A consumer brand wants a foldable camera quadcopter for beginners and families, made for it under contract and sold under its own name. Users carry it in a school bag or coat pocket, open it by hand, and fly indoors or in a calm, sometimes damp garden while watching its picture on a phone. It must pack with its propellers on and need no tools before a flight. Beginners will hit furniture, so it must survive light knocks and stop when a propeller is caught. Two lights on the nose must show which way it faces. The user points the camera by hand and takes the battery out to charge it in the brand's charger. The brand also plans to sell clip-on propeller guards.

The maker is a contract manufacturer of small consumer goods. It has machining, sheet and wire work, plastics moulding, printing, electronics and final assembly, and the usual outside suppliers of castings, springs, motors, cells and hardware.

| Need | Target or limit |
|---|---|
| Yearly volume | 100,000 |
| Flying mass | 110 g |
| Battery voltage | 3.7 V nominal |
| Hover power | 15 W |
| Hover time | 0.12 h, about 7 min |
| Packed, propellers on | within 250 x 170 x 65 mm |
| Span over turning propellers | at most 330 mm each way |
| Force at a rotor to fold or unfold | 2 to 8 N |
| Sideways push at a propeller hub, no lasting bend | 10 N |
| Camera tilt, set by hand | level to at least 40° down |
| Blocked propeller | all drives off within 0.2 s |
| Guard set to be carried | 10 g |

# The design

**Fifteen watts sets the propeller**

Hovering 110 g takes 1.08 N. The ideal power is T^1.5/√(2ρA). Four 135 mm discs have 0.057 m² and need 3.0 W, so 15 W asks for 20 % efficiency from cell to air. That is plausible for small brushed motors.

Rigid arms, with the blades lined up for packing, would leave room for discs of about 125 mm at most. These need 3.2 W ideal, or 16 W at the same efficiency, and fill the whole packed length. So the propellers are 135 mm and the arms fold.

The rotors stand 162 mm apart across and 147 mm along, which leaves 27 and 12 mm between discs. The open span is 297 x 282 mm.

**Folding level, not down**

Arms that fold straight down would reach 39 mm to the rotor and 16 mm more to the pod's edge, or 55 mm below a hinge that lies 21 mm up. With a body 37 mm high that makes about 71 mm packed, over the 65 mm limit. I turn them about upright axes instead, so the lift bends the hinge but does not turn it. In flight it is mainly the rotor's reaction, about 7 mN·m at full power, that acts about the fold axis.

Each pivot is 39 mm from its rotor, and the arm swings 105° toward the waist. The lugs of neighbouring pods then stand 1.2 mm apart; at 110° about 0.1 mm would remain. With all blades turned to 35° from the cross axis they lie side by side, and the packed craft measures about 225 x 152 x 55 mm.

**A hinge that is also a shell screw**

The arm's round root turns on a hollow 5.8 mm post of the chassis. A screw inside the post draws the top shell down, so four of the eight body screws need no room of their own. The other four stand in the posts that root the detent fingers.

A separate spring and ball would add parts at every corner, so a finger moulded with the chassis clicks into one notch when the arm is open and another when it is folded. Its nose has a 62° flank that holds the arm open and a 39° flank that holds it folded. I estimate 3.3 to 6.3 N at the rotor to fold and 2.7 to 5 N to unfold, depending on friction. Even 3.3 N x 39 mm = 129 mN·m, far above the 7 mN·m in flight.

A 10 N push against the open stop is harsher. The stop's lever is only about 4.8 mm, so it sees 10 x 39/4.8 = 81 N. Chassis and top shell share it, and both have solid corners there.

**One gear stage for each rotor**

At full power a propeller needs 7 mN·m at about 5,150 rpm. An 8 x 16 mm coreless motor gives about 1.2 mN·m at 34,000 rpm, so it cannot drive the propeller directly. A brushless motor could, but it needs three leads through each hinge and a three-phase drive. The brushed motor needs two leads and one transistor.

A 12-tooth pinion and a 79-tooth wheel of module 0.3 give 6.58:1. The motor's torque becomes 7.9 mN·m before losses, so about 11 % may be lost. The tooth force is 7 mN·m/11.85 mm = 0.6 N.

The centre distance matters more than strength. Seating the motor in one half of the pod and the shaft in the other would add up their errors, so one PA6 carrier holds both. Nylon grows in room air, so the 13.65 mm distance is moulded at 13.57 mm.

The shaft is hardened 420 stainless steel, 1.96 mm in two bronze bushes. The wheel is acetal and the pinion PA6. The propellers are polypropylene, which bends in a knock where a stiffer plastic would chip.

**Thin mouldings for a light body**

At 100,000 craft and 400,000 arms a year, injection moulding suits the whole airframe. It is ABS with walls of about 0.9 to 1.25 mm. The thicker ones are in the chassis and top shell, where melt must run the body's length.

Hull, arms and pods all part at 21 mm above the floor, so most pieces draw straight up or down. The arm needs one slide, for the gap between its guard lug and boss. Windows in the belly, pod floors and battery case save mass where it does not show.

**Camera, lights and key**

The camera housing turns on two trunnions. Two squeezed O-rings hold its angle, from level to 45° down. The two 3 mm lamps sit in a separate dark fascia trapped between the shells. The power button hangs on its own leaf under the top shell, 0.3 mm clear of the switch.

**Battery, boards and wires**

A 600 mAh cell in a welded case slides out of the tail. Fins on its lid keep it from going in upside down. Four motors draw 4 x 1.9 = 7.6 A at full power; the battery connector is rated 10 A.

The 40 x 46 mm flight board lies over the battery, and the 35 x 30 mm video board lies behind the camera. Each motor's leads run through the hollow beam, round the pivot's sleeve and into a slack loop that allows for folding. Each motor switch has a shunt, and all four switches open when one shunt shows 3 A for 0.1 s. A blocked motor draws 5 to 6 A at full voltage; at low throttle it may stay under 3 A, so the limit there has to be worked out.

**Order of assembly and service**

1. Bushes, spacer, shaft, washers and wheel go into the carrier, then the motor with its pinion from above.
2. The carrier goes into the upturned arm top, and the lower arm closes over it with three screws.
3. The chassis takes the video board, camera, fascia and flight board, then the arms on their posts, then the plugs.
4. The top shell, with its button already fitted, goes on with eight screws from below.
5. Propellers follow, and the battery last.

A propeller comes off with one screw. A worn motor means opening the body and the pod.

**Check against the brief**

| Target | Verdict |
|---|---|
| 100,000 a year | To be tested: moulding suits this volume, but tool and line capacity are not worked out |
| 110 g | Missed: body pieces 18 + 21 + 9 + 2, battery 20.4, arms 4 x 10.6, rotors 4 x 3.4 = about 126 g |
| 3.7 V | Met, one lithium cell |
| 15 W | Missed: 4 x 1.2 A x 3.7 V = 17.8 W for the motors alone |
| 0.12 h | Missed: 90 % of 0.6 Ah at about 5.3 A, boards included, gives 0.10 h, about 6 min |
| Packed size | Met, 225 x 152 x 55 mm against 250 x 170 x 65 mm, once the blades are lined up by hand |
| Span | Met, 297 x 282 mm, at most 330 mm allowed |
| Fold force | To be tested; estimated 2.7 to 6.3 N |
| 10 N at a hub | To be tested; the chassis is estimated to yield from 12 N, at the battery's mouth |
| Camera tilt | Met, 45° down where 40° is asked |
| Blocked propeller | To be tested; set to trip after 0.1 s, but the limit for low throttle is still to be worked out |
| Guards | Lugs provided; lift to be tested. At an estimated 41 g a rotor, 136 g takes 83 % of the thrust, and a larger share when the cell sags to 3 V in a climb; that share must be calculated before release |
| Light knocks | Not shown; drops and runs into furniture must be tried on moulded craft |
| Damp garden | Open: the video board lies bare over the belly's vents. The boards need a coating, and the nylon carrier's growth beyond room air a sum |
| No tools | Met: arms, blades and battery move by hand |
| Lights, phone picture | Fitted; visibility by day and Wi-Fi range to be tested |
| Brand's charger | Must fit the battery's blade socket; to be agreed with the brand |

The airframe is light rather than strong. Thicker walls would help the knocks but worsen all three misses. A larger cell would lengthen the flight, but its mass would worsen the other two. The motor plugs are rated 2 A with AWG 24 wire; with these thinner AWG 28 leads, their heating at 1.9 A is still to be tested.

**Sixteen grams to lose**

Mouldings, boards and drives must lose 126 - 110 = 16 g, which may cost strength that the 10 N push needs. At the same efficiency the motors then hover on 17.8 x (110/126)^1.5 = 14.5 W, or 3.9 A, and with 0.5 A for the boards the flight would last 0.54/4.4 = 0.12 h. That leaves only about 2 % in hand, so it must still be timed.

The boards still bring the power to 16.4 W, so a blade that needs about a tenth less has to be worked out and tested.

Neither the lighter pieces nor the new blade are in the model that follows, and both hold up its release. If they cannot be had, would the buyer take 126 g, about 20 W with the boards, and 6 min?

design.py (build123d, millimetres) builds the pieces and their assembly, and ends with product, the parts list, where each made piece names the folder of its shop programs. Its other words: bodies: what moves as one, the first standing still; joins: how the copies of a body hold; joints: a tree, each at 0 in the pose drawn; after: joints that move first; holds_by: the pair that keeps a setting, or hand, or load; stops: copies that meet at the end of a range; couples: gears, screws, belts and cables; followers: pushed along until they touch; cables: drawn only; order: each copy with the way it comes from, and how far; show: about six seconds of the product at work; comes_out: pulls right out; limbs: a latch, tab or flap that bends as part of its piece; yearly: how many are made in a year; spec: the ratings, loads, sizes and flows of such a product; drives: what moves each axis; tools: tool points with their payload; balances: it walks, flies, swims or balances. Part 1 of 3:

FILE: design.py
"""Folding camera quadcopter with four geared coreless drives. The nose points to -y; the craft's left is +x."""

from functools import cache
from math import acos, atan2, cos, degrees, hypot, pi, radians, sin, tan

from build123d import *


# ---- mouldings in general
WALL, DRUM_WALL = 0.95, 0.9  # of the small mouldings, of skirts and ribs; round a pod's lower half
ROOF, HULL_WALL = 1.1, 1.2  # the top shell's roof and cheeks and the chassis's hull carry the melt over the body's whole length
HULL_RIB = 1.25  # the hull's long sides, its nose and what stands on its floor
CORNER_R = 0.5  # inside, where walls meet
DRAFT = 1.0
PIN_DRAFT = 0.6
SHUT_OFF = 3  # the lean of edges at which the mould's halves close on each other
PLAY = 0.2
SLACK = 0.4  # where the sizes of several pieces add up
SEAM = 21  # height of the joint between upper and lower mouldings

# ---- rotors and fold hinges; an arm's own x runs outward from its rotor
ROTOR_X, ROTOR_Y = 81, 73.5
ARM_ANGLE = 28
ARM_LENGTH = 39
FOLD = 105  # the folded pods stand 1.2 apart
CORNERS = {"front left": (1, -1), "front right": (-1, -1), "rear left": (1, 1), "rear right": (-1, 1)}
BLADE_ANGLE = {"front left": -110.5, "front right": -57, "rear left": -60.5, "rear right": -118.5}

# ---- body: half plans at the seam as (x, y) or (x, y, corner radius), nose first
HALF_WAIST = 26.3
TAIL_Y = 74.4
TAIL_PLAN = [(HALF_WAIST, 30, 200), (25.2, 64.4, 5.5), (13.5, 73.5, 12), (0, TAIL_Y + 0.1, 80)]
SPINE_PLAN = [(20.6, -69), (25.2, -50, 120), (HALF_WAIST, -20, 300), *TAIL_PLAN]
SPINE_DRAFT, SPINE_EDGE, DECK_EDGE = 9, 1.3, 0.6
COVE_ROWS = [(-60, 20.6, 0.3), (-52, 22.4, 1.2), (-43, 23.4, 1.7), (-34, 23.9, 1.8), (-25, 24.2, 1.8), (-16, 24.3, 1.8), (-7, 24.3, 1.8)]  # y, x of the spine's foot, width of the blend
SPINE_CROWN = [(-70, 29), (-62, 31.6), (-55, 33.3), (-46, 34.9), (-33, 36.1), (-18, 36.7), (0, 37), (18, 36.9), (34, 36.3), (46, 35.3), (58, 33.6), (69, 31.3), (77, 29.1)]  # (y, z)
CROWN_RADIUS = 170
NOSE_PLAN = [(0, -77.6, 150), (16.4, -76.6, 8)]
NOSE_CORNER = (29.6, -67.1)
NOSE_LEAN = 16
CHEEK_PLAN = [(32, -45), (32.8, -18.3), (22, -5.5)]
DECK_DRAFT = 3
DECK_CROWN = [(-80, 29), (-67, 30.3), (-56, 31.4), (-45, 32.3), (-30, 33), (-18, 33.3), (0, 33.4)]  # (y, z)

# ---- shoulders, in the arm's frame; +y is the closed side
SHOULDER_TIP = [(-38, -9.6), (-32.4, -5), (-32.4, 5), (-38, 9.6)]
SHOULDER_PLAN = {1: [*SHOULDER_TIP, (-70, 12.8), (-73, -13.2)], -1: [*SHOULDER_TIP, (-46, 10.2), (-56, 17), (-70, -12.8)]}
SHOULDER_EAVE, SHOULDER_TOP, SHOULDER_STEP = 26.6, 28.7, 30
SHOULDER_BEVEL = 2.4
STEP_LINE = {1: [(31.7, 37.2), (29.7, 55.5)], -1: [(37.6, 40), (35.9, 57.7)]}  # foot of the step, (x, |y|)
STEP_RUN = 1.8
SHOULDER_BOTTOM, SHOULDER_FLOOR = 13.7, 15.7
FORK_TOP, FORK_END, FORK_SLOPE = 24.9, -54, 2.8
FORK_TIP = -34.2  # the open stop ends here in a small land, for no feather edge fills
REST_PIP, REST_PIP_D = (-44, -8.4), 2.6

# ---- top shell details
SCOOP_PLAN = [(17.2, -67), (14.4, -51.2, 3)]
SCOOP_FLOOR, SCOOP_DRAFT, SCOOP_BLEND = 30.4, 14, 1.2
SCOOP_RIBS, SCOOP_RIB_PITCH, SCOOP_RIB_W, SCOOP_RIB_FOOT, SCOOP_RIB_TOP = 7, 3.75, 0.9, -53.5, 33
NOSE_LINE = [(0, -65.3), (18.4, -65.3, 8), (33, -54.3)]
GROOVE_W, GROOVE_DEPTH = 0.6, 0.3
TAIL_GROOVE_X, TAIL_GROOVE_PITCH, TAIL_GROOVE_START = 7.1, 2.1, 33.4
TAIL_GROOVE_ENDS = [68.5, 68.2, 67.3, 65.7, 63.5, 61.1, 58.6]
BUTTON_Y, BUTTON_D, BUTTON_TOP = 26.5, 10.4, 36.7
LEAF_Z, LEAF_W, LEAF_T, LEAF_L = 31.4, 6, 1, 17  # the spring on which the button hangs
LEAF_SCREW, LEAF_PIN, LEAF_PIN_D = 19.5, 23.5, 1.6  # ahead of the button's middle
STEM_D, STEM_GAP = 2.4, 0.3  # the gap keeps the switch free
SYMBOL_R, SYMBOL_GAP = 3.4, 40

# ---- fascia and lamps
FASCIA_TOP, FASCIA_HALF, FASCIA_T = 27.7, 27.1, 2.3
LIP_RISE, LIP_RAMP, LIP_BOTTOM = 3.2, (13.3, 17), 18.2
FASCIA_FLANGE, FLANGE_RISE, FASCIA_RIB_X, FASCIA_GAP = 12, 0.45, 8, 0.08
LAMP_X, LAMP_Z, LAMP_SEAT_Y = 21.8, 24.8, -68.3
LAMP_RECESS, LAMP_RECESS_DEPTH, LAMP_BEZEL_D = (10.6, 4.2), 0.6, 4.6
LED_D, LED_FLANGE_D, LED_LENGTH = 3, 3.8, 5.2

# ---- chassis
BELLY = 5.5
FLOOR = BELLY + HULL_WALL
CHIN_TOP_Y, CHIN_Y, CHIN_Z, CHIN_BEVEL = -64.3, -61.4, 13, 4.2
FOOT_X, FOOT_T = (24.8, 24.3), 2.2  # front, rear
FRONT_FOOT = [(-58.8, 8), (-58.3, 1.6), (-56.8, 0), (-49, 0), (-44, 6)]  # (y, z)
REAR_FOOT = [(34, 6), (38, 0.6), (39, 0), (45, 0), (46.4, 2), (47, 6)]
BELLY_PIP = (24.4, 12)
BRACKET_X, BRACKET_T = 12.5, 2.3
BRACKET = [(-65.6, 21), (-65.3, 6.4), (-60, 1.4), (-50, 1.4), (-46, 6), (-57, 6), (-60.5, 13), (-61, 21)]  # (y, z)
WELL_FRONT, WELL_BACK = -67, -49.3
VENT_W, VENT_PITCH = 2.5, 4
VENTS = [(-46, -13), (-46, -13), (-46, -4), (-38, -20), (-45, -12), (-54, -12), (-42, -14)]  # from y, to y, from the middle outward
BAY_WINDOWS, BAY_WINDOW_W = [(-1, 30), (35, 57)], 20  # closed by the battery
BAY_VENT_X, BAY_VENT_W = 20.6, 4.4
LOCATOR_Y = [11, 61]

# ---- screw posts and detent
POST_D, POST_TOP, POST_SEAT, POST_JOINT = 5.8, 24.5, 21.1, 22.3
BOSS_D, THRUST_D, LEAD_IN = 3.4, 8, 0.4
BODY_SCREW = (1.7, 5, 3.2, 1.4)  # thread, length, head, head height
SMALL_SCREW = (1.4, 4, 2.7, 1.15)
BODY_PILOT, SMALL_PILOT = 1.3, 1.1
NOTCH_ANGLE = 180 - FOLD / 2
NOTCH_DEPTH, NOTCH_HALF, NOTCH_FLANK, NOTCH_RIM = 1.3, 0.7, 68, 0.3  # narrower than the nose, so that the finger stays bent by more than the pivot's play
NOSE_REACH, NOSE_AT, NOSE_R = 4.45, 0.46, 0.35  # its point, from the pivot and aside; it is drawn into the notch, and so presses the arm on its stop
NOSE_FLANKS = (62, 39)  # the steep one holds the arm open, the gentle one folded
FINGER_TIP, FINGER_FOOT = (7.05, 2), (5.8, 2.8)  # middle from the pivot, thickness; it slants toward the thrust on its nose, which so cannot wedge it
FINGER_LENGTH, FINGER_Z = 14, (SHOULDER_FLOOR - HULL_WALL, SEAM - PLAY)
FINGER_WINDOW = [(33.2, 45.4), (42.5, 45.4), (42.5, 55.5), (43.3, 58), (42.7, 59.9), (40.1, 60.9), (33.8, 59.2), (33.2, 58.6)]  # (x, |y|) on the body
FINGER_TIE = (7, 245)  # length and direction of the web from the finger's post to the shoulder's wall
FOLD_STOP, STOP_T = (9.2, 11.2), 1.6  # along the folded beam
OPEN_STOP = (-39.5, -32, 5, 11)  # the solid corner of the shoulder's tip
STOP_NOTCH = -37  # in the shell it ends here, so that the leads pass when the arm is folded
STOP_FOOT = (-39.8, -32, 0, 12)  # where the floor under it is not cored out
STOP_WEBS = [(-38.2, 6.6), (-34.5, 6.1)]  # where the roof's ribs from the pivot reach it

# ---- arm
BEAM_HALF, BEAM_BOTTOM, BEAM_TOP, BEAM_BEVEL = 5.8, 16.1, 24.5, 1
POD_R, POD_FLANK, POD_CORNER_X, POD_BACK_X = 14.5, 21, -17.9, -21.2
POD_BOTTOM, POD_TOP, POD_BEVEL = 9.5, 30, 0.8
POD_BLEND = 1.2
TAB_ANGLE, TAB_TOP, TAB_PROUD = 52, 24.5, 0.4
LUG_X, LUG_HALF, LUG_BOTTOM = 16.4, 3.8, 22
GUARD_RIB_D, GUARD_BOSS_D, GUARD_BOSS_X, GUARD_BOSS_Z = 1.6, 3.3, 14.6, (7.6, 10.8)
POD_SCREWS = [(-20.4, 0), (-13.2, 7.55), (-13.2, -7.55)]
POD_BOSS_D, POD_BOSS_BOTTOM, POD_SEAT, POD_JOINT, SPIGOT_D = 5, 7.8, 18.8, 19.8, 3
FLOOR_VENTS, FLOOR_SPOKE, FLOOR_VENT_R = 8, 1.2, (4.3, 12.8)
LEDGE_THROAT = [(-8, 8), (-10.3, 10.3), (-13.4, 7.5), (-13.4, 5), (-11, 2)]  # joins a vent to the window under a side boss
HUB_VENT_D = 6.2  # in the floor's middle
SPOKE_ANGLES, SPOKE_SPAN, SPOKE_TOP = [23, 69, 115], 21, 32.2
CORNER_SPOKE = (147, 15, 19)  # angle, span, reach
POD_VENT_ANGLES, POD_VENT_R = [-92, -46, 0, 46, 92], (5, 7.6)
HUB_BOSS = [(4.6, POD_TOP - 0.5), (4.4, 31.6), (3.4, 33.4)]  # (radius, z)
TOWER_D, TOWER_TOP, TOWER_BEVEL = (12.2, 10.3), 40, 0.9
TOWER_SLOT_W, TOWER_SLOT_Z, TOWER_SLOT_R = 3.1, 33.2, 3.2
WIRE_PORT = (32, 23)  # half its angle about the pivot, top
TRUSS_X, TRUSS_T = (-33.4, -21.6), 0.9
SLEEVE_WALL, LEAD_GRIP = WALL, 0.55  # round the pivot post; the gap between the ribs that hold the leads

# ---- drive
MODULE, PINION_TEETH, GEAR_TEETH, SHIFT, DEDENDUM, BACKLASH = 0.3, 12, 79, 0.3, 1.4, 0.1
RATIO = GEAR_TEETH / PINION_TEETH
CENTRE_SWELL, SEAT_SWELL = 0.08, 0.05  # the nylon carrier grows in room air: its centre distance and its motor seat are moulded so much under size
TOWER_X = -MODULE * (PINION_TEETH + GEAR_TEETH) / 2
MOTOR_X = TOWER_X + CENTRE_SWELL
MOTOR_D, MOTOR_L, MOTOR_SHAFT, MOTOR_SHAFT_OUT, MOTOR_FACE = 8, 16, 1, 5, 16.7
MOTOR_RIB, MOTOR_KNURL = 1, 1.06
PINION_Z, PINION_W, PINION_LEAD = 10.9, 3.4, 0.6
BORE_FLOOR = 0.8  # both gears are pressed on until their shaft meets it
GEAR_Z, GEAR_W, GEAR_RIM_R, GEAR_SPOKES, GEAR_SPOKE = 11.5, 2, 10.5, 6, 1.3
GEAR_HUB_D, GEAR_HUB_Z = 4.2, (10.8, 14.3)
GRIP = 0.09  # interference in plastic; what is pressed in is also knurled or captive
SHAFT_D, JOURNAL_D, KNURL_D = 2, 1.96, 1.7
SHAFT_FOOT = GEAR_HUB_Z[0] + BORE_FLOOR
SHAFT_HEX, SHAFT_HEAD_Z, SHAFT_TOP = 2.8, 36.7, 43  # the washers leave 0.3 of end play
LOWER_BUSH, LOWER_BUSH_Z = (5, 2.5), 14.7  # outside diameter, length
UPPER_BUSH, UPPER_BUSH_Z = (4, 3), 27.3
SPACER = (2.7, 4, 10)  # bore, outside diameter, length
WASHER = (2.2, 4.5, 0.3)  # ISO 7092 M2
CARRIER_WALL, CUP_D, CUP_TOP, CUP_WINDOW = 0.9, (9.8, 10.2), 25.5, (3.65, 3.8)  # the motor's cup below and above the seam; its window from the axis, and wide
TUBE_D, TUBE_SHOULDER, NECK_D, TUBE_TOP = (6.9, 6.1), 31.3, 4.5, 36.2
EAR_W, EAR_T, EAR_BOSS_D = 5.2, 1, 3.9
CARRIER_WEB_Y, CARRIER_WEB_TOP = (3, 1.8), 24.5  # beside the motor's axis and the rotor's; the two webs close a box with cup and tube
PROP_SCREW = (1.6, 4, 3.2, 1.3)
SHAFT_TAP_DEPTH, SHAFT_DRILL_DEPTH = 3.6, 4.8

# ---- propeller; the blade lies along its own x
PROP_R, PROP_TOP = 67.5, 55
BLADE_PLAN = [(1, -4.6), (19.5, -9.2, 25), (66.3, -5.4, 2.5), (PROP_R + 0.3, 0, 12), (66.6, 5, 2.5), (19.8, 14.3, 6), (1, 3.2)]
BLADE_ROWS = [  # x; height, pitch slope and camber of the middle line; thickness; the y at which the section would run out, ahead and behind
    (-1, 52.85, 0.38, 0.028, 1.1, -6.1, 4.6), (10, 53.25, 0.365, 0.027, 1, -7.4, 9.8), (22, 53.4, 0.335, 0.026, 0.95, -9.6, 14.7), (33, 53.4, 0.295, 0.0255, 0.85, -8.8, 12.6),
    (45, 53.3, 0.24, 0.025, 0.8, -7.7, 9.9), (56, 53.1, 0.18, 0.024, 0.76, -6.8, 7.7), (68, 52.85, 0.1, 0.023, 0.74, -5.9, 5.9)]
BLADE_FULLNESS = 12  # the power by which a section keeps its thickness out toward its edges
HUB_PLAN = [(10, 0, 2.6), (0, 5, 5), (-10, 0, 2.6), (0, -5, 5)]
HUB_Z, HUB_BEVEL = (51.4, 54.3), 0.7
SLEEVE_D, SLEEVE_BOTTOM = 6.2, 38
RECESS_D, RECESS_BORE, RECESS_STEP, RECESS_FLOOR = 5.2, 4.4, 52, SHAFT_TOP + 1.2
HUB_POCKET = [(4.2, -1.7, 0.5), (6.2, 0, 0.6), (4.2, 1.7, 0.5)]  # cores the hub out from below

# ---- camera; its own z is the line of sight, its own x the tilt axis
CAMERA_Y, CAMERA_Z = -58.3, 13.7
CAMERA_TILT = 45
CAMERA_W, CAMERA_H, CAMERA_HALF_DEPTH, CAMERA_CORNER = 22.8, 13.8, 4.7, 2.8
CAMERA_RIM, CAMERA_PANEL = 1, 0.5
CAMERA_WALL = 1.05
LENS_D = 7.8
SENSOR, SENSOR_Z = 8.6, (-1.4, 1.4)
TRUNNION_D, TRUNNION_X, ORING_CORD, ORING_GAP = 3, 14.6, 1, 0.8
CAMERA_SCREW_X = 7.7
CAMERA_TAIL, CAMERA_TAIL_X, CAMERA_TAIL_W, CAMERA_TAIL_T = 10.9, 4.7, 2.2, 2.6
KEEPER_T = 1.2  # the shell's two ribs over the camera, and the arcs that run under them
RIBBON_NECK, RIBBON_TAIL = 6, 12.5  # the tail is that of a 24-way socket of 0.5 pitch
RIBBON_SLOT = (RIBBON_TAIL + 1, 1.2, 4.6)  # width, height, place

# ---- battery; its own origin is the middle of its lower front edge
BATTERY_Y, BATTERY_Z = -4.5, FLOOR + 0.05
CASE_W, CASE_L, CASE_H, CASE_WALL = 28.4, 79, 8.6, 0.9
CELL, CELL_Y, CELL_BOARD = (25, 38, 7), 11.5, 4
LATCH_W, LATCH_Y, LATCH_PAD, LATCH_DROP, LATCH_LIFT = 9, (59, 75), (68.5, 72, 74.5), 1.4, 1.75
LATCH_ROOT, LATCH_WINDOW, LATCH_GUARD = 2, (12, 65), 1.5  # thickness; width and front of the finger's window; the rim that shields the pad
THUMB_W, THUMB_Y, THUMB_DEPTH = 16, (51, 56), 2.4
LID_WINDOW, CASE_WINDOW, SIDE_WINDOW = (-11.7, 11.7, 52, 72), (6.8, 12.4, 60, 76.5), (53, 74, 2.6)  # they lighten the handle behind the cell's bulkhead; the last from y, to y, sill
CONNECTOR, CONNECTOR_Z = (8, 5.5, 4.6), 2
CONNECTOR_FLANGE, FLANGE_AT = (9.6, 2), 2.1
BLADE_PITCH, CONTACT, FUNNEL = 4.4, (0.6, 4, 2.2), 0.5
CONNECTOR_KEY, RISER = (1, 4.8, 1), (7, 2.4)  # a tongue that leads the blades, so that the pair mates one way only; the plug's stem up to the board
GUIDES = [(-2, 30, 4, 1.5), (35, 69, 9, 4)]  # each lip from y, to y; run and rise of its lead-in
GUIDE_LIP, GUIDE_WEB, GUIDE_PLAY, RAIL_W = 1.3, 1.4, 0.3, HULL_RIB + 0.15
KEY_FIN_X, KEY_FIN = 10.5, (7, 2.5)  # on the lid; upside down they lift the battery against the lips

# ---- boards
BOARD_T = 0.8
FLIGHT_BOARD, FLIGHT_Y, FLIGHT_Z = (40, 46), 12.5, 20.5
FLIGHT_HOLES = [(x, y) for y in (-20, 20) for x in (-17, 17)]
WIFI_BOARD, WIFI_Y, WIFI_Z = (35, 30), -29, 11
WIFI_HOLES = [(12.4, -12.4), (12.4, 12.4)]  # away from the module's aerial; that side lies on two pegs
BOARD_HOLE, BOARD_BOSS_D = 1.7, 3.2
MOTOR_SOCKETS = {name: (16.6 * sx, 13.4 * sy) for name, (sx, sy) in CORNERS.items()}
LAMP_SOCKETS = [(11.2, -20), (-11.2, -20)]
LINK_X = 6.8
LINK_SOCKET, WIFI_SOCKET = (LINK_X, -15), (LINK_X, 12.4)
RIBBON_SOCKET = (0, -13.2)
AERIAL_L, AERIAL_RISE, AERIAL_D = 28, 4, 0.5
SUPPLY_Y, SUPPLY_PIN, SUPPLY_HOLE = -20.4, 1.2, 1.4
SUPPLY_PADS = [(side * BLADE_PITCH / 2, SUPPLY_Y) for side in (-1, 1)]
AERIAL_PAD, AERIAL_HOLE = (-11.5, 21), 0.7
BAROMETER, FOAM, FOAM_HOLE = (9.5, 19), (7, 7, 2), 3.6
SWITCH_W, SWITCH_BODY, SWITCH_H, SWITCH_D, SWITCH_TRAVEL = 6, 3.5, 5, 3.5, 0.25
JST_PH = (2, 3.9, 4.5, 6, 0.75, -0.55)  # pitch, length beyond the pins, width, height, hole, the body's offset from the pins
PICOBLADE = (1.25, 3, 3.2, 4.2, 0.5, 0.45)

# ---- wires
THIN_WIRE, THICK_WIRE, RIBBON_T, BEND = 0.6, 1.3, 0.3, 3.4  # AWG 28 and 22, thinly insulated; BEND: radius in diameters
RIBBON_STRANDS = 8
LEAD_ANGLE, LEAD_Z, LOOP_Z, LOOM_Z = 145, 22.2, 17, 31.5


# ---------------------------------------------------------------- drawing aids

def lean(height, angle=DRAFT):
    return abs(height) * tan(radians(angle))


def polar(r, angle, centre=(0, 0)):
    return centre[0] + r * cos(radians(angle)), centre[1] + r * sin(radians(angle))


def turned(points, angle, centre=(0, 0)):
    c, s = cos(radians(angle)), sin(radians(angle))
    return [(centre[0] + p[0] * c - p[1] * s, centre[1] + p[0] * s + p[1] * c, *p[2:]) for p in points]


def both_sides(half):
    return [*half, *((-p[0], *p[1:]) for p in reversed(half) if p[0])]


def oblong(x0, x1, y0, y1, radius=0):
    return [(x, y, radius) for x, y in ((x0, y0), (x1, y0), (x1, y1), (x0, y1))]


def centred(x, y, length, width, radius=0):
    return oblong(x - length / 2, x + length / 2, y - width / 2, y + width / 2, radius)


def web(a, b, thickness):
    """The plan of a straight rib from a to b."""
    return turned(oblong(0, hypot(b[0] - a[0], b[1] - a[1]), -thickness / 2, thickness / 2), degrees(atan2(b[1] - a[1], b[0] - a[0])), a)


def at_corner(points, sx, sy):
    """Places in an open arm's frame, as places on the body."""
    return [(sx * p[0], sy * p[1], *p[2:]) for p in turned(points, ARM_ANGLE, (ROTOR_X, ROTOR_Y))]


def corners(points, z=0, inset=0):
    """Start, middle and end of each corner (x, y) or (x, y, radius) of a plan that is drawn in by inset."""
    spots = [Vector(p[0], p[1], z) for p in points]
    hand = 1 if sum(a.X * b.Y - a.Y * b.X for a, b in zip(spots, spots[1:] + spots[:1])) > 0 else -1
    found = []
    for k, p in enumerate(points):
        come, go = (spots[k] - spots[k - 1]).normalized(), (spots[(k + 1) % len(spots)] - spots[k]).normalized()
        turn = atan2(come.cross(go).Z, come.dot(go))
        left = Vector(0, 0, 1).cross(come + go).normalized()
        corner = spots[k] + left * (hand * inset / cos(turn / 2))
        way = 1 if turn > 0 else -1
        radius = max(p[2] - way * hand * inset, 0.2) if len(p) > 2 and p[2] else 0
        reach = radius * abs(tan(turn / 2))
        found.append((corner - come * reach, corner + left * (way * radius * (1 / cos(turn / 2) - 1)), corner + go * reach))
    return found


def sides(points, z=0, inset=0):
    """The arcs and lines round a plan."""
    found, edges = corners(points, z, inset), []
    for (start, middle, end), following in zip(found, found[1:] + found[:1]):
        if (end - start).length > 1e-5:
            edges.append(Edge.make_three_point_arc(start, middle, end))
        if (following[0] - end).length > 1e-5:
            edges.append(Edge.make_line(end, following[0]))
    return edges


def outline(points, z=0, inset=0):
    return Wire(sides(points, z, inset))


def face_between(a, b):
    """The plane, cone or ruled face from one edge to the like edge of the next level."""
    if a.geom_type == GeomType.LINE and abs((a % 0).cross(b % 0).Z) < 1e-9:
        return Face(Wire.make_polygon([a @ 0, a @ 1, b @ 1, b @ 0]))
    if a.geom_type == GeomType.CIRCLE and (a.arc_center - b.arc_center).cross(Vector(0, 0, 1)).length < 1e-7:
        axis = Axis(a.arc_center, (0, 0, (a % 0).cross(a % 0.5).Z))
        return Face.revolve(Edge.make_line(a @ 0, b @ 0), degrees(a.length / a.radius), axis)
    return Face.make_surface_from_curves(a, b)


def tiers(points, *levels):
    """A solid over a plan, through levels (z, inset), or (z, inset, another plan)."""
    rings = [sides(level[2] if len(level) > 2 else points, *level[:2]) for level in levels]
    walls = [face_between(a, b) for lower, upper in zip(rings, rings[1:]) for a, b in zip(lower, upper)]
    return Solid(Shell([Face(Wire(rings[0])), *walls, Face(Wire(rings[-1]))]))


def drafted(points, z0, z1, draft=DRAFT, inset=0):
    """A plan drawn from z0 to z1, narrowing by its draft."""
    return tiers(points, (z0, inset), (z1, inset + lean(z1 - z0, draft)))


def slab(points, plane, start, end, inset=0):
    """A profile on a plane, extruded between two distances along its normal."""
    return plane * Solid.extrude(Face(outline(points, start, inset)), (0, 0, end - start))


def spun(profile, at=(0, 0)):
    """A round solid about an upright axis from (radius, z) points."""
    points = [(0, profile[0][1]), *(p for p in profile if p[0]), (0, profile[-1][1])]
    return Pos(*at) * Solid.revolve(Face(Wire.make_polygon([(r, 0, z) for r, z in points])), 360, Axis.Z)


def peg(at, d, z0, z1, draft=PIN_DRAFT):
    """A round boss or hole of diameter d at z0 that narrows toward z1."""
    return spun([(d / 2, z0), (d / 2 - lean(z1 - z0, draft), z1)], at)


def fin(profile, x, thickness, root, tip):
    """A rib across x with a (y, z) profile, which thins from the height root to the height tip."""
    ys = [p[0] for p in profile]
    past = 0.5 if tip > root else -0.5
    return slab(profile, Plane.YZ, x - thickness, x + thickness) & drafted(oblong(x - thickness / 2, x + thickness / 2, min(ys) - 2, max(ys) + 2), root - past, tip + past, PIN_DRAFT)


def rounded(room, radius, end=0):
    """A room with a radius round its floor, or with end -1 round its roof."""
    return room.fillet(radius, room.faces().sort_by(Axis.Z)[end].edges()) if radius else room


def footed(thickness, top, floor):
    """The section of a drafted rib whose root is rounded into the floor."""
    root = thickness / 2 + lean(top - floor, PIN_DRAFT)
    return both_sides([(thickness / 2, top), (root, floor, CORNER_R), (root + CORNER_R + 0.05, floor), (root + CORNER_R + 0.05, floor - 0.4)])


def footed_rib(a, b, thickness, top, floor):
    along = Vector(*b) - Vector(*a)
    return slab(footed(thickness, top, floor), Plane(a, Vector(0, 0, 1).cross(along), along), 0, along.length)


def united(*solids):
    return solids[0].fuse(*solids[1:]).clean()


def sector(half_angle, reach, towards=0, start=0):
    """The plan of a slice of a circle."""
    inner = [polar(start, towards + half_angle), polar(start, towards - half_angle)] if start else [(0, 0)]
    return [*inner, polar(reach, towards - half_angle), polar(reach, towards + half_angle)]


PIVOT = (-ARM_LENGTH, 0)
FINGER_ROOT = turned([(FINGER_FOOT[0], FINGER_LENGTH + POST_D / 2 - 0.4)], NOTCH_ANGLE, PIVOT)[0]
PIVOTS = {name: at_corner([PIVOT], *corner)[0] for name, corner in CORNERS.items()}
POSTS = [*PIVOTS.values(), *(at_corner([FINGER_ROOT], *corner)[0] for corner in CORNERS.values())]
DECK_PLAN = both_sides([*NOSE_PLAN, NOSE_CORNER, *CHEEK_PLAN])


# ---------------------------------------------------------------- top shell

@cache
def under_crown(drop=0):
    """All that lies under the spine's crown, which is one arc carried along the body."""
    half = HALF_WAIST + 3
    fall = CROWN_RADIUS - (CROWN_RADIUS**2 - half**2) ** 0.5
    with BuildPart() as crown:
        with BuildLine(mode=Mode.PRIVATE) as ridge:
            Spline(*[(0, y, z - drop) for y, z in SPINE_CROWN])
        for k in range(21):
            point = ridge.line @ (k / 20)
            with BuildSketch(Plane.XZ.offset(-point.Y)):
                with BuildLine():
                    ThreePointArc((-half, point.Z - fall), (0, point.Z), (half, point.Z - fall))
                    Polyline((half, point.Z - fall), (half, 0), (-half, 0), (-half, point.Z - fall))
                make_face()
        loft()
    return crown.part


@cache
def under_deck(drop=0):
    """All that lies under the top of the nose and cheeks."""
    with BuildPart() as deck:
        with BuildSketch(Plane.YZ.offset(-40)):
            with BuildLine():
                top = Spline(*[(y, z - drop) for y, z in DECK_CROWN])
                Polyline(top @ 1, (DECK_CROWN[-1][0], 0), (DECK_CROWN[0][0], 0), top @ 0)
            make_face()
        extrude(amount=80)
    return deck.part


@cache
def behind_nose(inset=0):
    """All that lies behind the nose's faces, which lean back toward the chin."""
    (x0, y0), (x1, y1) = NOSE_PLAN[-1][:2], NOSE_CORNER
    plan = both_sides([*NOSE_PLAN, (2 * x1 - x0, 2 * y1 - y0), (2 * x1 - x0, 90)])
    start = lean(FASCIA_TOP - SEAM, DECK_DRAFT) - lean(FASCIA_TOP - 0.3 - 10, -NOSE_LEAN)
    return Solid.extrude(Face(Pos(0, start) * outline(plan, 10, inset)), (0, -lean(30, NOSE_LEAN), 30))


def shoulder_plan(sx, sy):
    return at_corner(SHOULDER_PLAN[sy], sx, sy)


def upper_shoulder(sx, sy, wall, bottom):
    """A bevelled shoulder with the step at its root."""
    slope, roof = SHOULDER_BEVEL / (SHOULDER_TOP - SHOULDER_EAVE), wall * ROOF / WALL
    eave = SHOULDER_EAVE - wall * (hypot(1, slope) - 1) / slope
    side = wall + lean(SHOULDER_EAVE - SEAM)
    whole = tiers(shoulder_plan(sx, sy), (bottom, wall - lean(SEAM - bottom)), (eave, side), (SHOULDER_STEP - roof, side + slope * (SHOULDER_STEP - roof - eave)))
    (x0, y0), (x1, y1) = STEP_LINE[sy]
    across = Vector(sx * (y1 - y0), -sy * (x1 - x0), 0).normalized()
    rise = SHOULDER_STEP - SHOULDER_TOP
    step = [(-2 * STEP_RUN, 2 * rise), (0, 0), (40, 0), (40, 2 * rise)]
    return whole - slab(step, Plane((sx * x0, sy * y0, SHOULDER_TOP), across, across.cross(Vector(0, 0, 1))), -50, 50, -roof)


def scoop(grow=0):
    with BuildPart() as hollow:
        add(drafted(both_sides(SCOOP_PLAN), SCOOP_FLOOR - grow, SCOOP_FLOOR + 8, -SCOOP_DRAFT, -grow * 0.8))
        fillet(hollow.faces().sort_by(Axis.Z)[0].edges(), SCOOP_BLEND + grow)
    return hollow.part


def raised_panel(plan, draft, roof, edge, wall, drop):
    """The spine or the deck: drafted walls under a curved roof, with a rounded edge."""
    bottom, top, inset = SEAM - bool(wall), SEAM + 17, wall / cos(radians(draft))
    with BuildPart() as panel:
        add(tiers(plan, (bottom, inset - lean(SEAM - bottom, draft)), (top, inset + lean(top - SEAM, draft))))
        add(roof(drop), mode=Mode.INTERSECT)
        if edge:
            fillet(panel.faces().sort_by(Axis.Z)[-1].edges(), edge)
    return panel.part


def cove(side):
    """The blend in which the spine's flank runs into the cheek."""
    deck = Edge.make_spline([(y, z) for y, z in DECK_CROWN])
    sections = []
    for y, x, width in COVE_ROWS:
        z = deck.find_intersection_points(Axis((y, 0, 0), (0, 1, 0)))[0].Y
        high, low, buried = ((side * (x + dx), y, z + dz) for dx, dz in ((-0.45, width * 0.62), (width + 0.3, -0.08), (-0.6, -0.3)))
        sections.append(Wire([Edge.make_three_point_arc(high, (side * (x + width * 0.36), y, z + width * 0.19), low), Edge.make_line(low, buried), Edge.make_line(buried, high)]))
    return Solid.make_loft(sections) & drafted(DECK_PLAN, SEAM, SEAM + 17, DECK_DRAFT, DECK_EDGE + 0.1)


@cache
def shell_form(wall=0, radius=0):
    """The top shell as one solid; with a wall, the room inside it, with that radius in its corners."""
    roof = wall * ROOF / WALL
    with BuildPart() as form:
        add(raised_panel(both_sides(SPINE_PLAN), SPINE_DRAFT, under_crown, radius if wall else SPINE_EDGE, wall, roof))
        add(raised_panel(DECK_PLAN, DECK_DRAFT, under_deck, radius if wall else DECK_EDGE, roof, roof))
        add([upper_shoulder(*corner, wall, SEAM - bool(wall)) for corner in CORNERS.values()])
        if not wall:
            add([cove(1), cove(-1)])
        add(scoop(roof), mode=Mode.SUBTRACT)
    return form.part


def fork_level(corner, z, stop_in=0, shorter=0):
    """One level of the opening of a shoulder in which the arm swings. Its edge on the closed side is the open stop; the others lean as shut-offs."""
    depth = z - SEAM if z > SEAM else SEAM - z
    stop, inset = BEAM_HALF + 0.03 - stop_in, lean(depth, SHUT_OFF + 1)
    tip = FORK_TIP + 1.5 * inset - stop_in
    plan = [(-22 - inset, stop + 6), (tip + 6, stop + 6), (tip, stop), (-41, stop), (FORK_END + shorter, -5), (FORK_END + shorter, inset - 16), (-22 - inset, inset - 16)]
    return z, 0, at_corner(plan, *corner)


def upper_forks():
    eave = BEAM_TOP - BEAM_BEVEL
    return [tiers(None, fork_level(c, SEAM), fork_level(c, eave, 0.04, FORK_SLOPE * 0.65), fork_level(c, FORK_TOP, 0.9, FORK_SLOPE)) for c in CORNERS.values()]


def fascia_window(gap=0):
    """The opening for the fascia, as an (x, z) profile."""
    return both_sides([(FASCIA_HALF + 0.85 - gap, SEAM - 1), (FASCIA_HALF - gap, FASCIA_TOP - gap, 1.2)])


def under_nose():
    return drafted(oblong(-32, 32, -80, -62), SEAM - 1, FASCIA_TOP, SHUT_OFF) - behind_nose()


def button_hole():
    return peg((0, BUTTON_Y), BUTTON_D + 2 * PLAY + 0.2, BUTTON_TOP - 2, BUTTON_TOP + 1)


def nose_band(front, back):
    """A strip along the line round the nose."""
    lines = [[(x - shift * 0.3, y + shift, *r) for x, y, *r in NOSE_LINE[1:]] for shift in (front, back)]
    across = [[*line[::-1], *((-x, y, *r) for x, y, *r in line)] for line in lines]
    return [*across[0], *across[1][::-1]]


def tail_grooves():
    """Two combs of grooves, each joined along its rear end."""
    half = GROOVE_W / 2
    ends = [(TAIL_GROOVE_X + k * TAIL_GROOVE_PITCH, y) for k, y in enumerate(TAIL_GROOVE_ENDS)]
    teeth = [p for x, y in ends for p in ((x - half, y - GROOVE_W), (x - half, TAIL_GROOVE_START), (x + half, TAIL_GROOVE_START), (x + half, y - GROOVE_W))]
    comb = [*teeth[1:-1], *((x + half, y) for x, y in reversed(ends)), (ends[0][0] - half, ends[0][1])]
    return [[(side * x, y) for x, y in comb] for side in (1, -1)]


def pointed_boss(at, d, tip, root):
    """A boss that hangs from the height root, with a lead-in at its tip."""
    return spun([(d / 2 - LEAD_IN * 0.7, tip), (d / 2, tip + LEAD_IN), (d / 2 + lean(root - tip, PIN_DRAFT), root)], at)


def make_top_shell():
    inside = shell_form(WALL / 2)
    with BuildPart() as shell:
        add(shell_form())
        add(shell_form(WALL, CORNER_R), mode=Mode.SUBTRACT)
        # solid corners beside the fascia, cut back to the lean of the nose
        add([inside & drafted(oblong(side * (FASCIA_HALF - 1), side * 33, -72, -63.2), 33, SEAM) for side in (1, -1)])
        for x, z in ((STOP_NOTCH, SEAM), (OPEN_STOP[0], WIRE_PORT[1])):  # open stops
            add([inside & drafted(at_corner(oblong(x, *OPEN_STOP[1:]), *corner), z, SHOULDER_STEP, -DRAFT) for corner in CORNERS.values()])
        add([under_nose(), slab(fascia_window(), Plane.XZ, 62, 80), *upper_forks()], mode=Mode.SUBTRACT)
        # scoop ribs and grooves
        back = SCOOP_PLAN[-1][1] + lean(SCOOP_RIB_TOP - SCOOP_FLOOR, SCOOP_DRAFT)
        rib = [(SCOOP_RIB_FOOT, SCOOP_FLOOR - 0.2), (SCOOP_PLAN[-1][1] + 0.2, SCOOP_FLOOR - 0.2), (back + 0.2, SCOOP_RIB_TOP + 0.2)]
        with GridLocations(SCOOP_RIB_PITCH, 0, SCOOP_RIBS, 1):
            add(slab(rib, Plane.YZ, -SCOOP_RIB_W / 2, SCOOP_RIB_W / 2))
        last = TAIL_GROOVE_X + (len(TAIL_GROOVE_ENDS) - 1) * TAIL_GROOVE_PITCH
        pads = [slab(oblong(side * (TAIL_GROOVE_X - 1), side * (last + 1), TAIL_GROOVE_START - 1, TAIL_GROOVE_ENDS[0] + 1), Plane.XY, 28, 38) for side in (1, -1)]
        add([(inside & pad) - under_crown(WALL + GROOVE_DEPTH) for pad in pads])  # keep the wall under the grooves
        add((inside & slab(nose_band(-1, GROOVE_W + 1), Plane.XY, 28, 33) & under_deck(WALL / 3)) - under_deck(WALL + GROOVE_DEPTH))
        add(slab(nose_band(0, GROOVE_W), Plane.XY, 28, 33) - under_deck(GROOVE_DEPTH), mode=Mode.SUBTRACT)
        add(Compound([slab(plan, Plane.XY, 29, 38) for plan in tail_grooves()]) - under_crown(GROOVE_DEPTH), mode=Mode.SUBTRACT)
        # screw bosses, thrust rings, the stops' ribs, the button's seat and the ribs that keep camera and fascia
        ring = FORK_TOP - 0.1
        stop_y, stop_z = camera_upper_stop()
        ribs = [pointed_boss(at, BOSS_D, POST_JOINT, 34) for at in POSTS]
        ribs += [peg(at, THRUST_D + 0.5, ring, 30, -DRAFT) - peg(at, THRUST_D - 1.4, ring - 1, 31, DRAFT) for at in PIVOTS.values()]
        ribs += [drafted(at_corner(web(PIVOT, end, WALL + 0.3), *corner), FORK_TOP + 0.05, 30, -PIN_DRAFT) for end in STOP_WEBS for corner in CORNERS.values()]
        ribs += [peg((0, BUTTON_Y - ahead), d, LEAF_Z + LEAF_T, 38, -PIN_DRAFT) for ahead, d in ((LEAF_SCREW, BOARD_BOSS_D), (LEAF_PIN, LEAF_PIN_D + 0.8))]
        ribs += [drafted(web((x, CAMERA_Y - 1.5), (x, stop_y + 1), KEEPER_T - 0.1), stop_z, 36, -PIN_DRAFT) for x in (-CAMERA_TAIL_X, CAMERA_TAIL_X)]
        ribs += [drafted(oblong(x - ROOF / 2, x + ROOF / 2, -77, -72.5), FASCIA_TOP - 1.2, 31, -DRAFT) & behind_nose(FASCIA_T + 0.1) for x in (-FASCIA_RIB_X, FASCIA_RIB_X)]
        add([inside & rib for rib in ribs])
        add(pointed_boss((0, BUTTON_Y - LEAF_PIN), LEAF_PIN_D, LEAF_Z - LEAD_IN, LEAF_Z + LEAF_T))
        add(peg((0, BUTTON_Y - LEAF_SCREW), SMALL_PILOT, LEAF_Z + LEAF_T, LEAF_Z + SMALL_SCREW[1] + 0.55, 0), mode=Mode.SUBTRACT)
        add([button_hole(), *(peg(at, BODY_PILOT, POST_JOINT, SHOULDER_TOP - ROOF, 0) for at in POSTS)], mode=Mode.SUBTRACT)
    return shell.part


def button_room():
    return peg((0, 0), BUTTON_D - 2, LEAF_Z - 1, BUTTON_TOP - 1.25, DRAFT)


def make_power_button():
    """A cap on a leaf spring, which is screwed under the shell before that is closed."""
    foot = FLIGHT_Z + BOARD_T + SWITCH_H + STEM_GAP
    with BuildPart() as button:
        add(spun([(BUTTON_D / 2, LEAF_Z), (BUTTON_D / 2 - 0.06, BUTTON_TOP - 0.3), (BUTTON_D / 2 - 0.3, BUTTON_TOP)]))
        with BuildSketch(Plane.XY.offset(LEAF_Z)):  # leaf
            add(Face(outline(oblong(-LEAF_W / 2, LEAF_W / 2, -LEAF_PIN - 2.5, 0, 1))))
            for ahead, d in ((LEAF_SCREW, SMALL_SCREW[0] + PLAY), (LEAF_PIN, LEAF_PIN_D + 0.1)):
                with Locations((0, -ahead)):
                    Circle(d / 2, mode=Mode.SUBTRACT)
        extrude(amount=LEAF_T)
        add(button_room(), mode=Mode.SUBTRACT)
        add(peg((0, 0), STEM_D, foot, BUTTON_TOP - 1, -PIN_DRAFT))  # stem
        with BuildSketch(Plane.XY.offset(BUTTON_TOP)):
            Circle(SYMBOL_R + GROOVE_W / 2)
            Circle(SYMBOL_R - GROOVE_W / 2, mode=Mode.SUBTRACT)
            add(Face(outline(sector(SYMBOL_GAP, 8, -90))), mode=Mode.SUBTRACT)
            with Locations((0, -SYMBOL_R * 0.6)):
                Rectangle(GROOVE_W, SYMBOL_R * 1.2)
        extrude(amount=-GROOVE_DEPTH, mode=Mode.SUBTRACT)
    return button.part


# ---------------------------------------------------------------- fascia

def lip_line(z, rise, gap=0):
    """The raised middle of the nose's lip, as an (x, z) profile that is closed below."""
    return both_sides([(LIP_RAMP[1] + gap + (LIP_RAMP[1] - LIP_RAMP[0]) / rise, z - 1), (LIP_RAMP[0] + gap, z + rise + gap, 2)])


def lamp_recess(side):
    """The bevelled panel round a headlight, sunk square to the nose's face."""
    point, normal = min(behind_nose().find_intersection_points(Axis((side * LAMP_X, -100, LAMP_Z), (0, 1, 0))), key=lambda hit: hit[0].Y)
    face = Plane(point, x_dir=Vector(0, 0, 1).cross(normal), z_dir=normal)
    return face * tiers(centred(0, 0, *LAMP_RECESS, 1), (-LAMP_RECESS_DEPTH, LAMP_RECESS_DEPTH), (0.3, -0.3))


def make_fascia():
    lamps = [(side * LAMP_X, LAMP_Z) for side in (1, -1)]
    with BuildPart() as fascia:
        add(slab(fascia_window(FASCIA_GAP), Plane.XZ, 60, 80))
        add([slab(lip_line(SEAM, LIP_RISE, FASCIA_GAP), Plane.XZ, 59, 81), slab(oblong(-40, 40, 0, SEAM), Plane.XZ, 59, 81)], mode=Mode.SUBTRACT)
        add(behind_nose(), mode=Mode.INTERSECT)
        add(slab(oblong(-FASCIA_FLANGE, FASCIA_FLANGE, SEAM + HULL_RIB + 0.1, FASCIA_TOP + FLANGE_RISE), Plane.XZ, 60, 80) & behind_nose(HULL_WALL + PLAY / 2))  # flange
        add(behind_nose(FASCIA_T), mode=Mode.SUBTRACT)
        add([Plane.XZ * peg(at, LED_D + 2.4, -LAMP_SEAT_Y, 78, -DRAFT) & behind_nose(FASCIA_T - 0.3) for at in lamps])  # lamp tubes
        add([lamp_recess(side) for side in (1, -1)], mode=Mode.SUBTRACT)
        add([Plane.XZ * peg(at, LAMP_BEZEL_D, 60, 80, 0) - behind_nose(LAMP_RECESS_DEPTH + 0.3) for at in lamps], mode=Mode.SUBTRACT)
        add(lamp_holes(), mode=Mode.SUBTRACT)
    return fascia.part


def lamp_holes():
    seat, flange = -LAMP_SEAT_Y, LED_FLANGE_D / 2 + 0.15
    return [Plane.XZ * spun([(flange + 0.05, seat - 4), (flange, seat), (LED_D / 2 + 0.08, seat), (LED_D / 2 + 0.03, seat + 5)], (side * LAMP_X, LAMP_Z)) for side in (1, -1)]


# ---------------------------------------------------------------- chassis

HULL_PLAN = both_sides([(HALF_WAIST, -30), *TAIL_PLAN])


def chin_plan(y):
    """The cheeks' plan, cut off square at y."""
    (x0, y0), (x1, y1) = NOSE_CORNER, CHEEK_PLAN[0]
    return both_sides([(x0 + (x1 - x0) * (y - y0) / (y1 - y0), y), *CHEEK_PLAN])


def chin_blend():
    """Rounds the corner in which the chin meets the underside of the nose."""
    run = (CHIN_Y + lean(SEAM - CHIN_Z) - CHIN_TOP_Y) / (SEAM - CHIN_Z)
    y = CHIN_TOP_Y + run * (SEAM - LIP_BOTTOM)
    profile = [(y - 1, LIP_BOTTOM), (y, LIP_BOTTOM, CORNER_R), (y + run, LIP_BOTTOM - 1), (y + 1, LIP_BOTTOM + 0.5), (y - 1, LIP_BOTTOM + 0.5)]
    return slab(profile, Plane.YZ, -NOSE_CORNER[0], NOSE_CORNER[0])


@cache
def chassis_form(wall=0, radius=0):
    """The chassis as one solid; with a wall, the room inside it, with that radius in its corners."""
    top = SEAM + bool(wall)
    rim = wall - lean(top - SEAM)
    with BuildPart() as form:
        side = wall * HULL_RIB / HULL_WALL
        add(rounded(tiers(HULL_PLAN, (top, side - lean(top - SEAM)), (BELLY + wall, side + lean(SEAM - BELLY - wall))), radius))
        chin = CHIN_Z + wall * 0.25
        add(rounded(tiers(chin_plan(CHIN_Y + wall * 0.1), (top, rim, chin_plan(CHIN_TOP_Y - wall * 0.3)), (chin, wall + lean(SEAM - chin)), (BELLY + wall, CHIN_BEVEL + wall * 0.4)), radius))
        add(rounded(tiers(DECK_PLAN, (top, rim), (LIP_BOTTOM + side, wall + lean(SEAM - LIP_BOTTOM - side))) & behind_nose(wall), radius))
        if not wall:
            add(chin_blend())
        floor, side = SHOULDER_FLOOR if wall else SHOULDER_BOTTOM, wall * WALL / HULL_WALL
        add([rounded(tiers(shoulder_plan(*corner), (top, side - lean(top - SEAM)), (floor, side + lean(SEAM - floor))), radius) for corner in CORNERS.values()])
    return form.part


def lower_forks():
    return [tiers(None, fork_level(c, SEAM), fork_level(c, SHOULDER_FLOOR + 1, 0.05, 0.3), fork_level(c, SHOULDER_FLOOR, 0.07, 1.3)) for c in CORNERS.values()]


def camera_well():
    return drafted(oblong(-BRACKET_X - 0.13, BRACKET_X + 0.13, WELL_FRONT, WELL_BACK), 0, SEAM + HULL_RIB, PIN_DRAFT)


def nose_tunnel(grow=0):
    """The arch under the nose in front of the camera."""
    return slab(lip_line(LIP_BOTTOM, SEAM - LIP_BOTTOM), Plane.XZ, -WELL_FRONT - 1.2 - grow, 80, -grow)


def finger_plan():
    """The detent finger in the arm's frame: a tapered leaf with a V nose, rooted on the second post."""
    (tip, thin), (foot, thick) = FINGER_TIP, FINGER_FOOT
    inner, root = tip - thin / 2, FINGER_LENGTH + 0.6
    steep, gentle = ((inner - NOSE_REACH) / tan(radians(flank)) for flank in NOSE_FLANKS)
    nose = [(inner, NOSE_AT + steep), (NOSE_REACH, NOSE_AT, NOSE_R), (inner, NOSE_AT - gentle)]
    return turned([(tip + thin / 2, 0.5), (foot + thick / 2, root), (foot - thick / 2, root), *nose], NOTCH_ANGLE, PIVOT)


def finger_windows():
    """The openings in the shoulders' floors in which the fingers swing."""
    return [slab([(sx * x, sy * y, 0.4) for x, y in FINGER_WINDOW], Plane.XY, FINGER_Z[0], SHOULDER_FLOOR + 0.5) for sx, sy in CORNERS.values()]


def screw_wells():
    return [peg(at, BODY_SCREW[2] + 0.6, BELLY, POST_SEAT) for at in POSTS]

def lip_underside(y0, y1, run, rise):
    """A guide lip of the battery bay, as (y, z): level, then rising toward the mouth."""
    lid = BATTERY_Z + CASE_H + CASE_WALL + GUIDE_PLAY
    return [(y0, lid), (y1 - run, lid), (y1, lid + rise)]


def guide_windows():
    """The room under the guide lips, which widens down to a slot in the floor."""
    side, bottom = CASE_W / 2 + PLAY, BELLY - 1
    rooms = []
    for guide in GUIDES:
        (y0, z0), _, (y1, z1) = under = lip_underside(*guide)
        profile = [*under, (y1 + lean(z1 - bottom, SHUT_OFF), bottom), (y0 - lean(z0 - bottom, SHUT_OFF), bottom)]
        for s in (1, -1):
            lane = drafted(oblong(s * (side - GUIDE_LIP - 0.05), s * (side + RAIL_W + 0.1), y0 - 2, y1 + 2), z1 + 0.5, bottom, -SHUT_OFF)
            rooms.append(slab(profile, Plane.YZ, -HALF_WAIST, HALF_WAIST) & lane)
    return rooms


def floor_windows():
    """Vents, the windows under the battery, and the latch's window."""
    lanes = range(1 - len(VENTS), len(VENTS))
    plans = [oblong(k * VENT_PITCH - VENT_W / 2, k * VENT_PITCH + VENT_W / 2, *VENTS[abs(k)], VENT_W / 2) for k in lanes]
    plans += [oblong(x - w / 2, x + w / 2, *ends, min(w / 2, 3)) for x, w in ((0, BAY_WINDOW_W), (BAY_VENT_X, BAY_VENT_W), (-BAY_VENT_X, BAY_VENT_W)) for ends in BAY_WINDOWS]
    plans += [latch_window()]
    return [slab(plan, Plane.XY, BELLY - 1, FLOOR) for plan in plans]


def latch_window():
    return oblong(-LATCH_WINDOW[0] / 2, LATCH_WINDOW[0] / 2, BATTERY_Y + LATCH_WINDOW[1], BATTERY_Y + LATCH_PAD[-1] + SLACK, 1)


def battery_mouth():
    return drafted(oblong(-CASE_W / 2 - PLAY, CASE_W / 2 + PLAY, TAIL_Y - 6, TAIL_Y + 20), FLOOR, SEAM + 1, -SHUT_OFF)


def shoulder_pockets():
    """Cores out the shoulders' floors from below, except under the open stops."""
    keep = united(tiers(HULL_PLAN, (BELLY, -0.3), (SEAM, -0.6)), tiers(chin_plan(CHIN_TOP_Y), (BELLY, -0.3), (SEAM, -0.6)))
    feet = [drafted(at_corner(oblong(*STOP_FOOT), *corner), SHOULDER_BOTTOM - 1, SHOULDER_FLOOR, -3) for corner in CORNERS.values()]
    return [drafted(shoulder_plan(*corner), SHOULDER_BOTTOM - 0.5, SHOULDER_FLOOR - HULL_WALL, 3, HULL_WALL + 0.15) - keep - foot for corner, foot in zip(CORNERS.values(), feet)]


def camera_upper_stop():
    """Where the camera's tails meet the shell's ribs, as (y, z)."""
    y, z = turned([(CAMERA_TAIL, CAMERA_TAIL_T / 2)], CAMERA_TILT, (CAMERA_Y, CAMERA_Z))[0]
    return y, z + 0.02


def make_chassis():
    side = CASE_W / 2 + PLAY
    inside = chassis_form(HULL_WALL / 2)
    with BuildPart() as chassis:
        add(chassis_form())
        add(chassis_form(HULL_WALL, CORNER_R), mode=Mode.SUBTRACT)
        add([inside & drafted(at_corner(oblong(*OPEN_STOP), *corner), SEAM, SHOULDER_BOTTOM, -DRAFT) for corner in CORNERS.values()])  # open stops
        add([*lower_forks(), battery_mouth(), *shoulder_pockets()], mode=Mode.SUBTRACT)
        # nose: the lip under the fascia, the arch, the camera's well and brackets
        add((slab(lip_line(SEAM, LIP_RISE), Plane.XZ, 70, 80) & behind_nose()) - behind_nose(HULL_WALL))
        add(nose_tunnel(HULL_RIB) & behind_nose(HULL_WALL / 2) & slab(oblong(-30, 30, -80, -50), Plane.XY, LIP_BOTTOM + HULL_WALL / 2, SEAM + 2))
        well = oblong(-BRACKET_X - HULL_RIB, BRACKET_X + HULL_RIB, WELL_FRONT - HULL_RIB, WELL_BACK + HULL_RIB)
        add(drafted(well, SEAM + HULL_RIB, BELLY, -PIN_DRAFT) & inside)
        x, y = BRACKET_X + HULL_RIB / 2, WELL_BACK + HULL_RIB / 2
        rim = [(-x, CAMERA_Y), (-x, y), (x, y), (x, CAMERA_Y)]
        add([footed_rib(a, b, HULL_RIB, SEAM + HULL_RIB, FLOOR) for a, b in zip(rim, rim[1:])])
        add([fin(BRACKET, s * (BRACKET_X + BRACKET_T / 2), BRACKET_T + 0.3, SEAM, 1) - chassis_form(HULL_WALL, CORNER_R) for s in (1, -1)])
        add([nose_tunnel(), camera_well()], mode=Mode.SUBTRACT)
        add(well_notches(), mode=Mode.SUBTRACT)
        add([drafted(oblong(x - 0.7, x + 0.7, -76, -71), SEAM + 0.5, SEAM + 2.4) & (Pos(0, lean(1.4, NOSE_LEAN)) * behind_nose(FASCIA_T + 0.1)) for x in (-FASCIA_RIB_X, FASCIA_RIB_X)])
        # feet
        add([fin(foot, s * x, FOOT_T, 8, 0) - chassis_form(HULL_WALL / 2) for foot, x in zip((FRONT_FOOT, REAR_FOOT), FOOT_X) for s in (1, -1)])
        add([peg((s * BELLY_PIP[0], BELLY_PIP[1]), 3, BELLY + 0.3, BELLY - 1.2, 10) for s in (1, -1)])
        # hinges: posts, thrust rings, detent fingers, stops and rest pips
        add(finger_windows(), mode=Mode.SUBTRACT)
        top = POST_D / 2 - lean(POST_TOP - FINGER_Z[0], PIN_DRAFT)
        add([spun([(POST_D / 2, FINGER_Z[0]), (top, POST_TOP - 2 * LEAD_IN), (top - LEAD_IN * 0.7, POST_TOP)], at) for at in POSTS])
        add([peg(at, THRUST_D, SHOULDER_FLOOR - HULL_WALL / 2, BEAM_BOTTOM - 0.05, 0) for at in PIVOTS.values()])
        stop = turned(oblong(*FOLD_STOP, -BEAM_HALF - STOP_T, -BEAM_HALF - 0.02), -FOLD, PIVOT)
        brace = web(turned([(sum(FOLD_STOP) / 2, -BEAM_HALF - STOP_T / 2)], -FOLD, PIVOT)[0], FINGER_ROOT, STOP_T)
        tie = web(FINGER_ROOT, polar(FINGER_TIE[0], FINGER_TIE[1], FINGER_ROOT), STOP_T)
        for corner in CORNERS.values():
            add(tiers(at_corner(finger_plan(), *corner), (FINGER_Z[0], 0), (FINGER_Z[1] - LEAD_IN, lean(FINGER_Z[1] - FINGER_Z[0], PIN_DRAFT)), (FINGER_Z[1], LEAD_IN / 2)))
            add([drafted(at_corner(plan, *corner), SEAM, SHOULDER_FLOOR - HULL_WALL / 2, -PIN_DRAFT) for plan in (stop, brace)])
            add(drafted(at_corner(tie, *corner), SEAM, SHOULDER_FLOOR - HULL_WALL / 2, -PIN_DRAFT) & inside)
            add(spun([(REST_PIP_D / 2, SHOULDER_FLOOR - 0.1), (REST_PIP_D / 4, BEAM_BOTTOM - 0.05)], at_corner([REST_PIP], *corner)[0]))
        add(screw_wells(), mode=Mode.SUBTRACT)
        add([spun([(BODY_SCREW[0] / 2 + 0.1, POST_SEAT), (BODY_SCREW[0] / 2 + 0.1, POST_JOINT), (BOSS_D / 2 + 0.1, POST_JOINT), (BOSS_D / 2 + 0.17, POST_TOP)], at) for at in POSTS], mode=Mode.SUBTRACT)
        # battery bay: a rail along each side, carried on posts, whose lip roofs the battery; the seat that takes the thrust on the plug
        (front, gap), (middle, back) = (guide[:2] for guide in GUIDES)
        lid = lip_underside(*GUIDES[0])[0][1]
        for s in (1, -1):
            for y0, y1, rise in ((front - 3, front + 0.3, 0), (gap - 0.3, middle + 0.3, GUIDES[0][3]), (back - 0.3, TAIL_Y - 2.5, GUIDES[1][3])):
                add(drafted(oblong(s * (side + 0.1), s * (side + RAIL_W), y0, y1), min(lid + rise + HULL_RIB, SEAM), BELLY + 0.4, -PIN_DRAFT * 0.9) & inside)
        add(guide_windows(), mode=Mode.SUBTRACT)
        for s in (1, -1):
            rail = oblong(s * side, s * (side + RAIL_W), front - 4, TAIL_Y)
            for guide in GUIDES:
                (y0, z0), knee, (y1, z1) = under = lip_underside(*guide)
                add(slab([*under, *((y, z + HULL_RIB) for y, z in reversed(under))], Plane.YZ, *sorted((s * (side - GUIDE_LIP), s * (side + RAIL_W)))))
                flank = [*under, (y1 + 0.4, z1 - GUIDE_WEB), (knee[0], z0 - GUIDE_WEB), (y0 - 0.4, z0 - GUIDE_WEB)]
                add(slab(flank, Plane.YZ, *sorted((s * side, s * (side + 2)))) & drafted(rail, SEAM, BELLY, PIN_DRAFT))
        add(drafted(latch_window(), BELLY + 0.3, BATTERY_Z - LATCH_DROP - 0.05, 10, -LATCH_GUARD))
        plug_top = BATTERY_Z + CONNECTOR_Z + CONNECTOR[2]
        add(drafted(oblong(-CONNECTOR_FLANGE[0] / 2 - HULL_RIB - PLAY, CONNECTOR_FLANGE[0] / 2 + HULL_RIB + PLAY, BATTERY_Y - CONNECTOR[1] - 0.5, BATTERY_Y - 0.12), plug_top, BELLY + 0.4, -PIN_DRAFT))
        slot = centred(0, BATTERY_Y - 0.1 - FLANGE_AT, CONNECTOR_FLANGE[0] + PLAY, CONNECTOR_FLANGE[1] + PLAY)
        add(tiers(slot, (plug_top - CONNECTOR[2], 0), (plug_top - 1, -0.04), (plug_top, -0.3)), mode=Mode.SUBTRACT)
        add(drafted(oblong(-CONNECTOR[0] / 2 - PLAY, CONNECTOR[0] / 2 + PLAY, BATTERY_Y - CONNECTOR[1] - 2, BATTERY_Y + 1), BATTERY_Z + CONNECTOR_Z, plug_top + 1, -PIN_DRAFT), mode=Mode.SUBTRACT)
        add(drafted(oblong(-CONNECTOR[0] / 2 + 1, CONNECTOR[0] / 2 - 1, BATTERY_Y - CONNECTOR[1] - 3, BATTERY_Y + 2), FLOOR, plug_top + 2, -PIN_DRAFT), mode=Mode.SUBTRACT)
        # board bosses, and ribs that locate the shell
        bosses = [((x, y + FLIGHT_Y), FLIGHT_Z) for x, y in FLIGHT_HOLES] + [((x, y + WIFI_Y), WIFI_Z) for x, y in WIFI_HOLES]
        add([peg(at, BOARD_BOSS_D, z, BELLY + 0.4, -PIN_DRAFT) for at, z in bosses])
        add([peg((-x, y + WIFI_Y), 1.8, WIFI_Z, BELLY + 0.4, -PIN_DRAFT) for x, y in WIFI_HOLES])
        add([peg(at, SMALL_PILOT, z, max(z - 4.5, FLOOR), 0) for at, z in bosses], mode=Mode.SUBTRACT)
        for s in (1, -1):
            for y in LOCATOR_Y:
                rib = drafted(oblong(s * (HALF_WAIST - 2.6 - (y > 30)), s * (HALF_WAIST + 1), y - HULL_RIB / 2, y + HULL_RIB / 2), SEAM + 1.3, BELLY + 0.4, -PIN_DRAFT * 0.9)
                add([rib & inside & slab(oblong(-40, 40, -80, 80), Plane.XY, 0, SEAM), rib & drafted(HULL_PLAN, SEAM - 1, SEAM + 2, SPINE_DRAFT, WALL - 0.05)])
        add(floor_windows(), mode=Mode.SUBTRACT)
    return chassis.part


def well_notches():
    """Seats for the camera's trunnions; behind them the well's sides fall to the low back wall on which its tails lie."""
    r, top, low = (TRUNNION_D + PLAY) / 2, SEAM + 2, CAMERA_Z - CAMERA_TAIL_T / 2
    foot, mouth = r - lean(r, SHUT_OFF), r + lean(top - CAMERA_Z, SHUT_OFF)
    seat = [(CAMERA_Y - foot, CAMERA_Z - r, r * 0.95), (CAMERA_Y + foot, CAMERA_Z - r, r * 0.95), (CAMERA_Y + mouth, top), (CAMERA_Y - mouth, top)]
    back = [(CAMERA_Y + mouth + 0.8, top), (WELL_BACK - 2, low), (WELL_BACK + 2, low), (WELL_BACK + 3, top)]
    return [slab(profile, Plane.YZ, -TRUNNION_X - 0.3, TRUNNION_X + 0.3) for profile in (seat, back)]
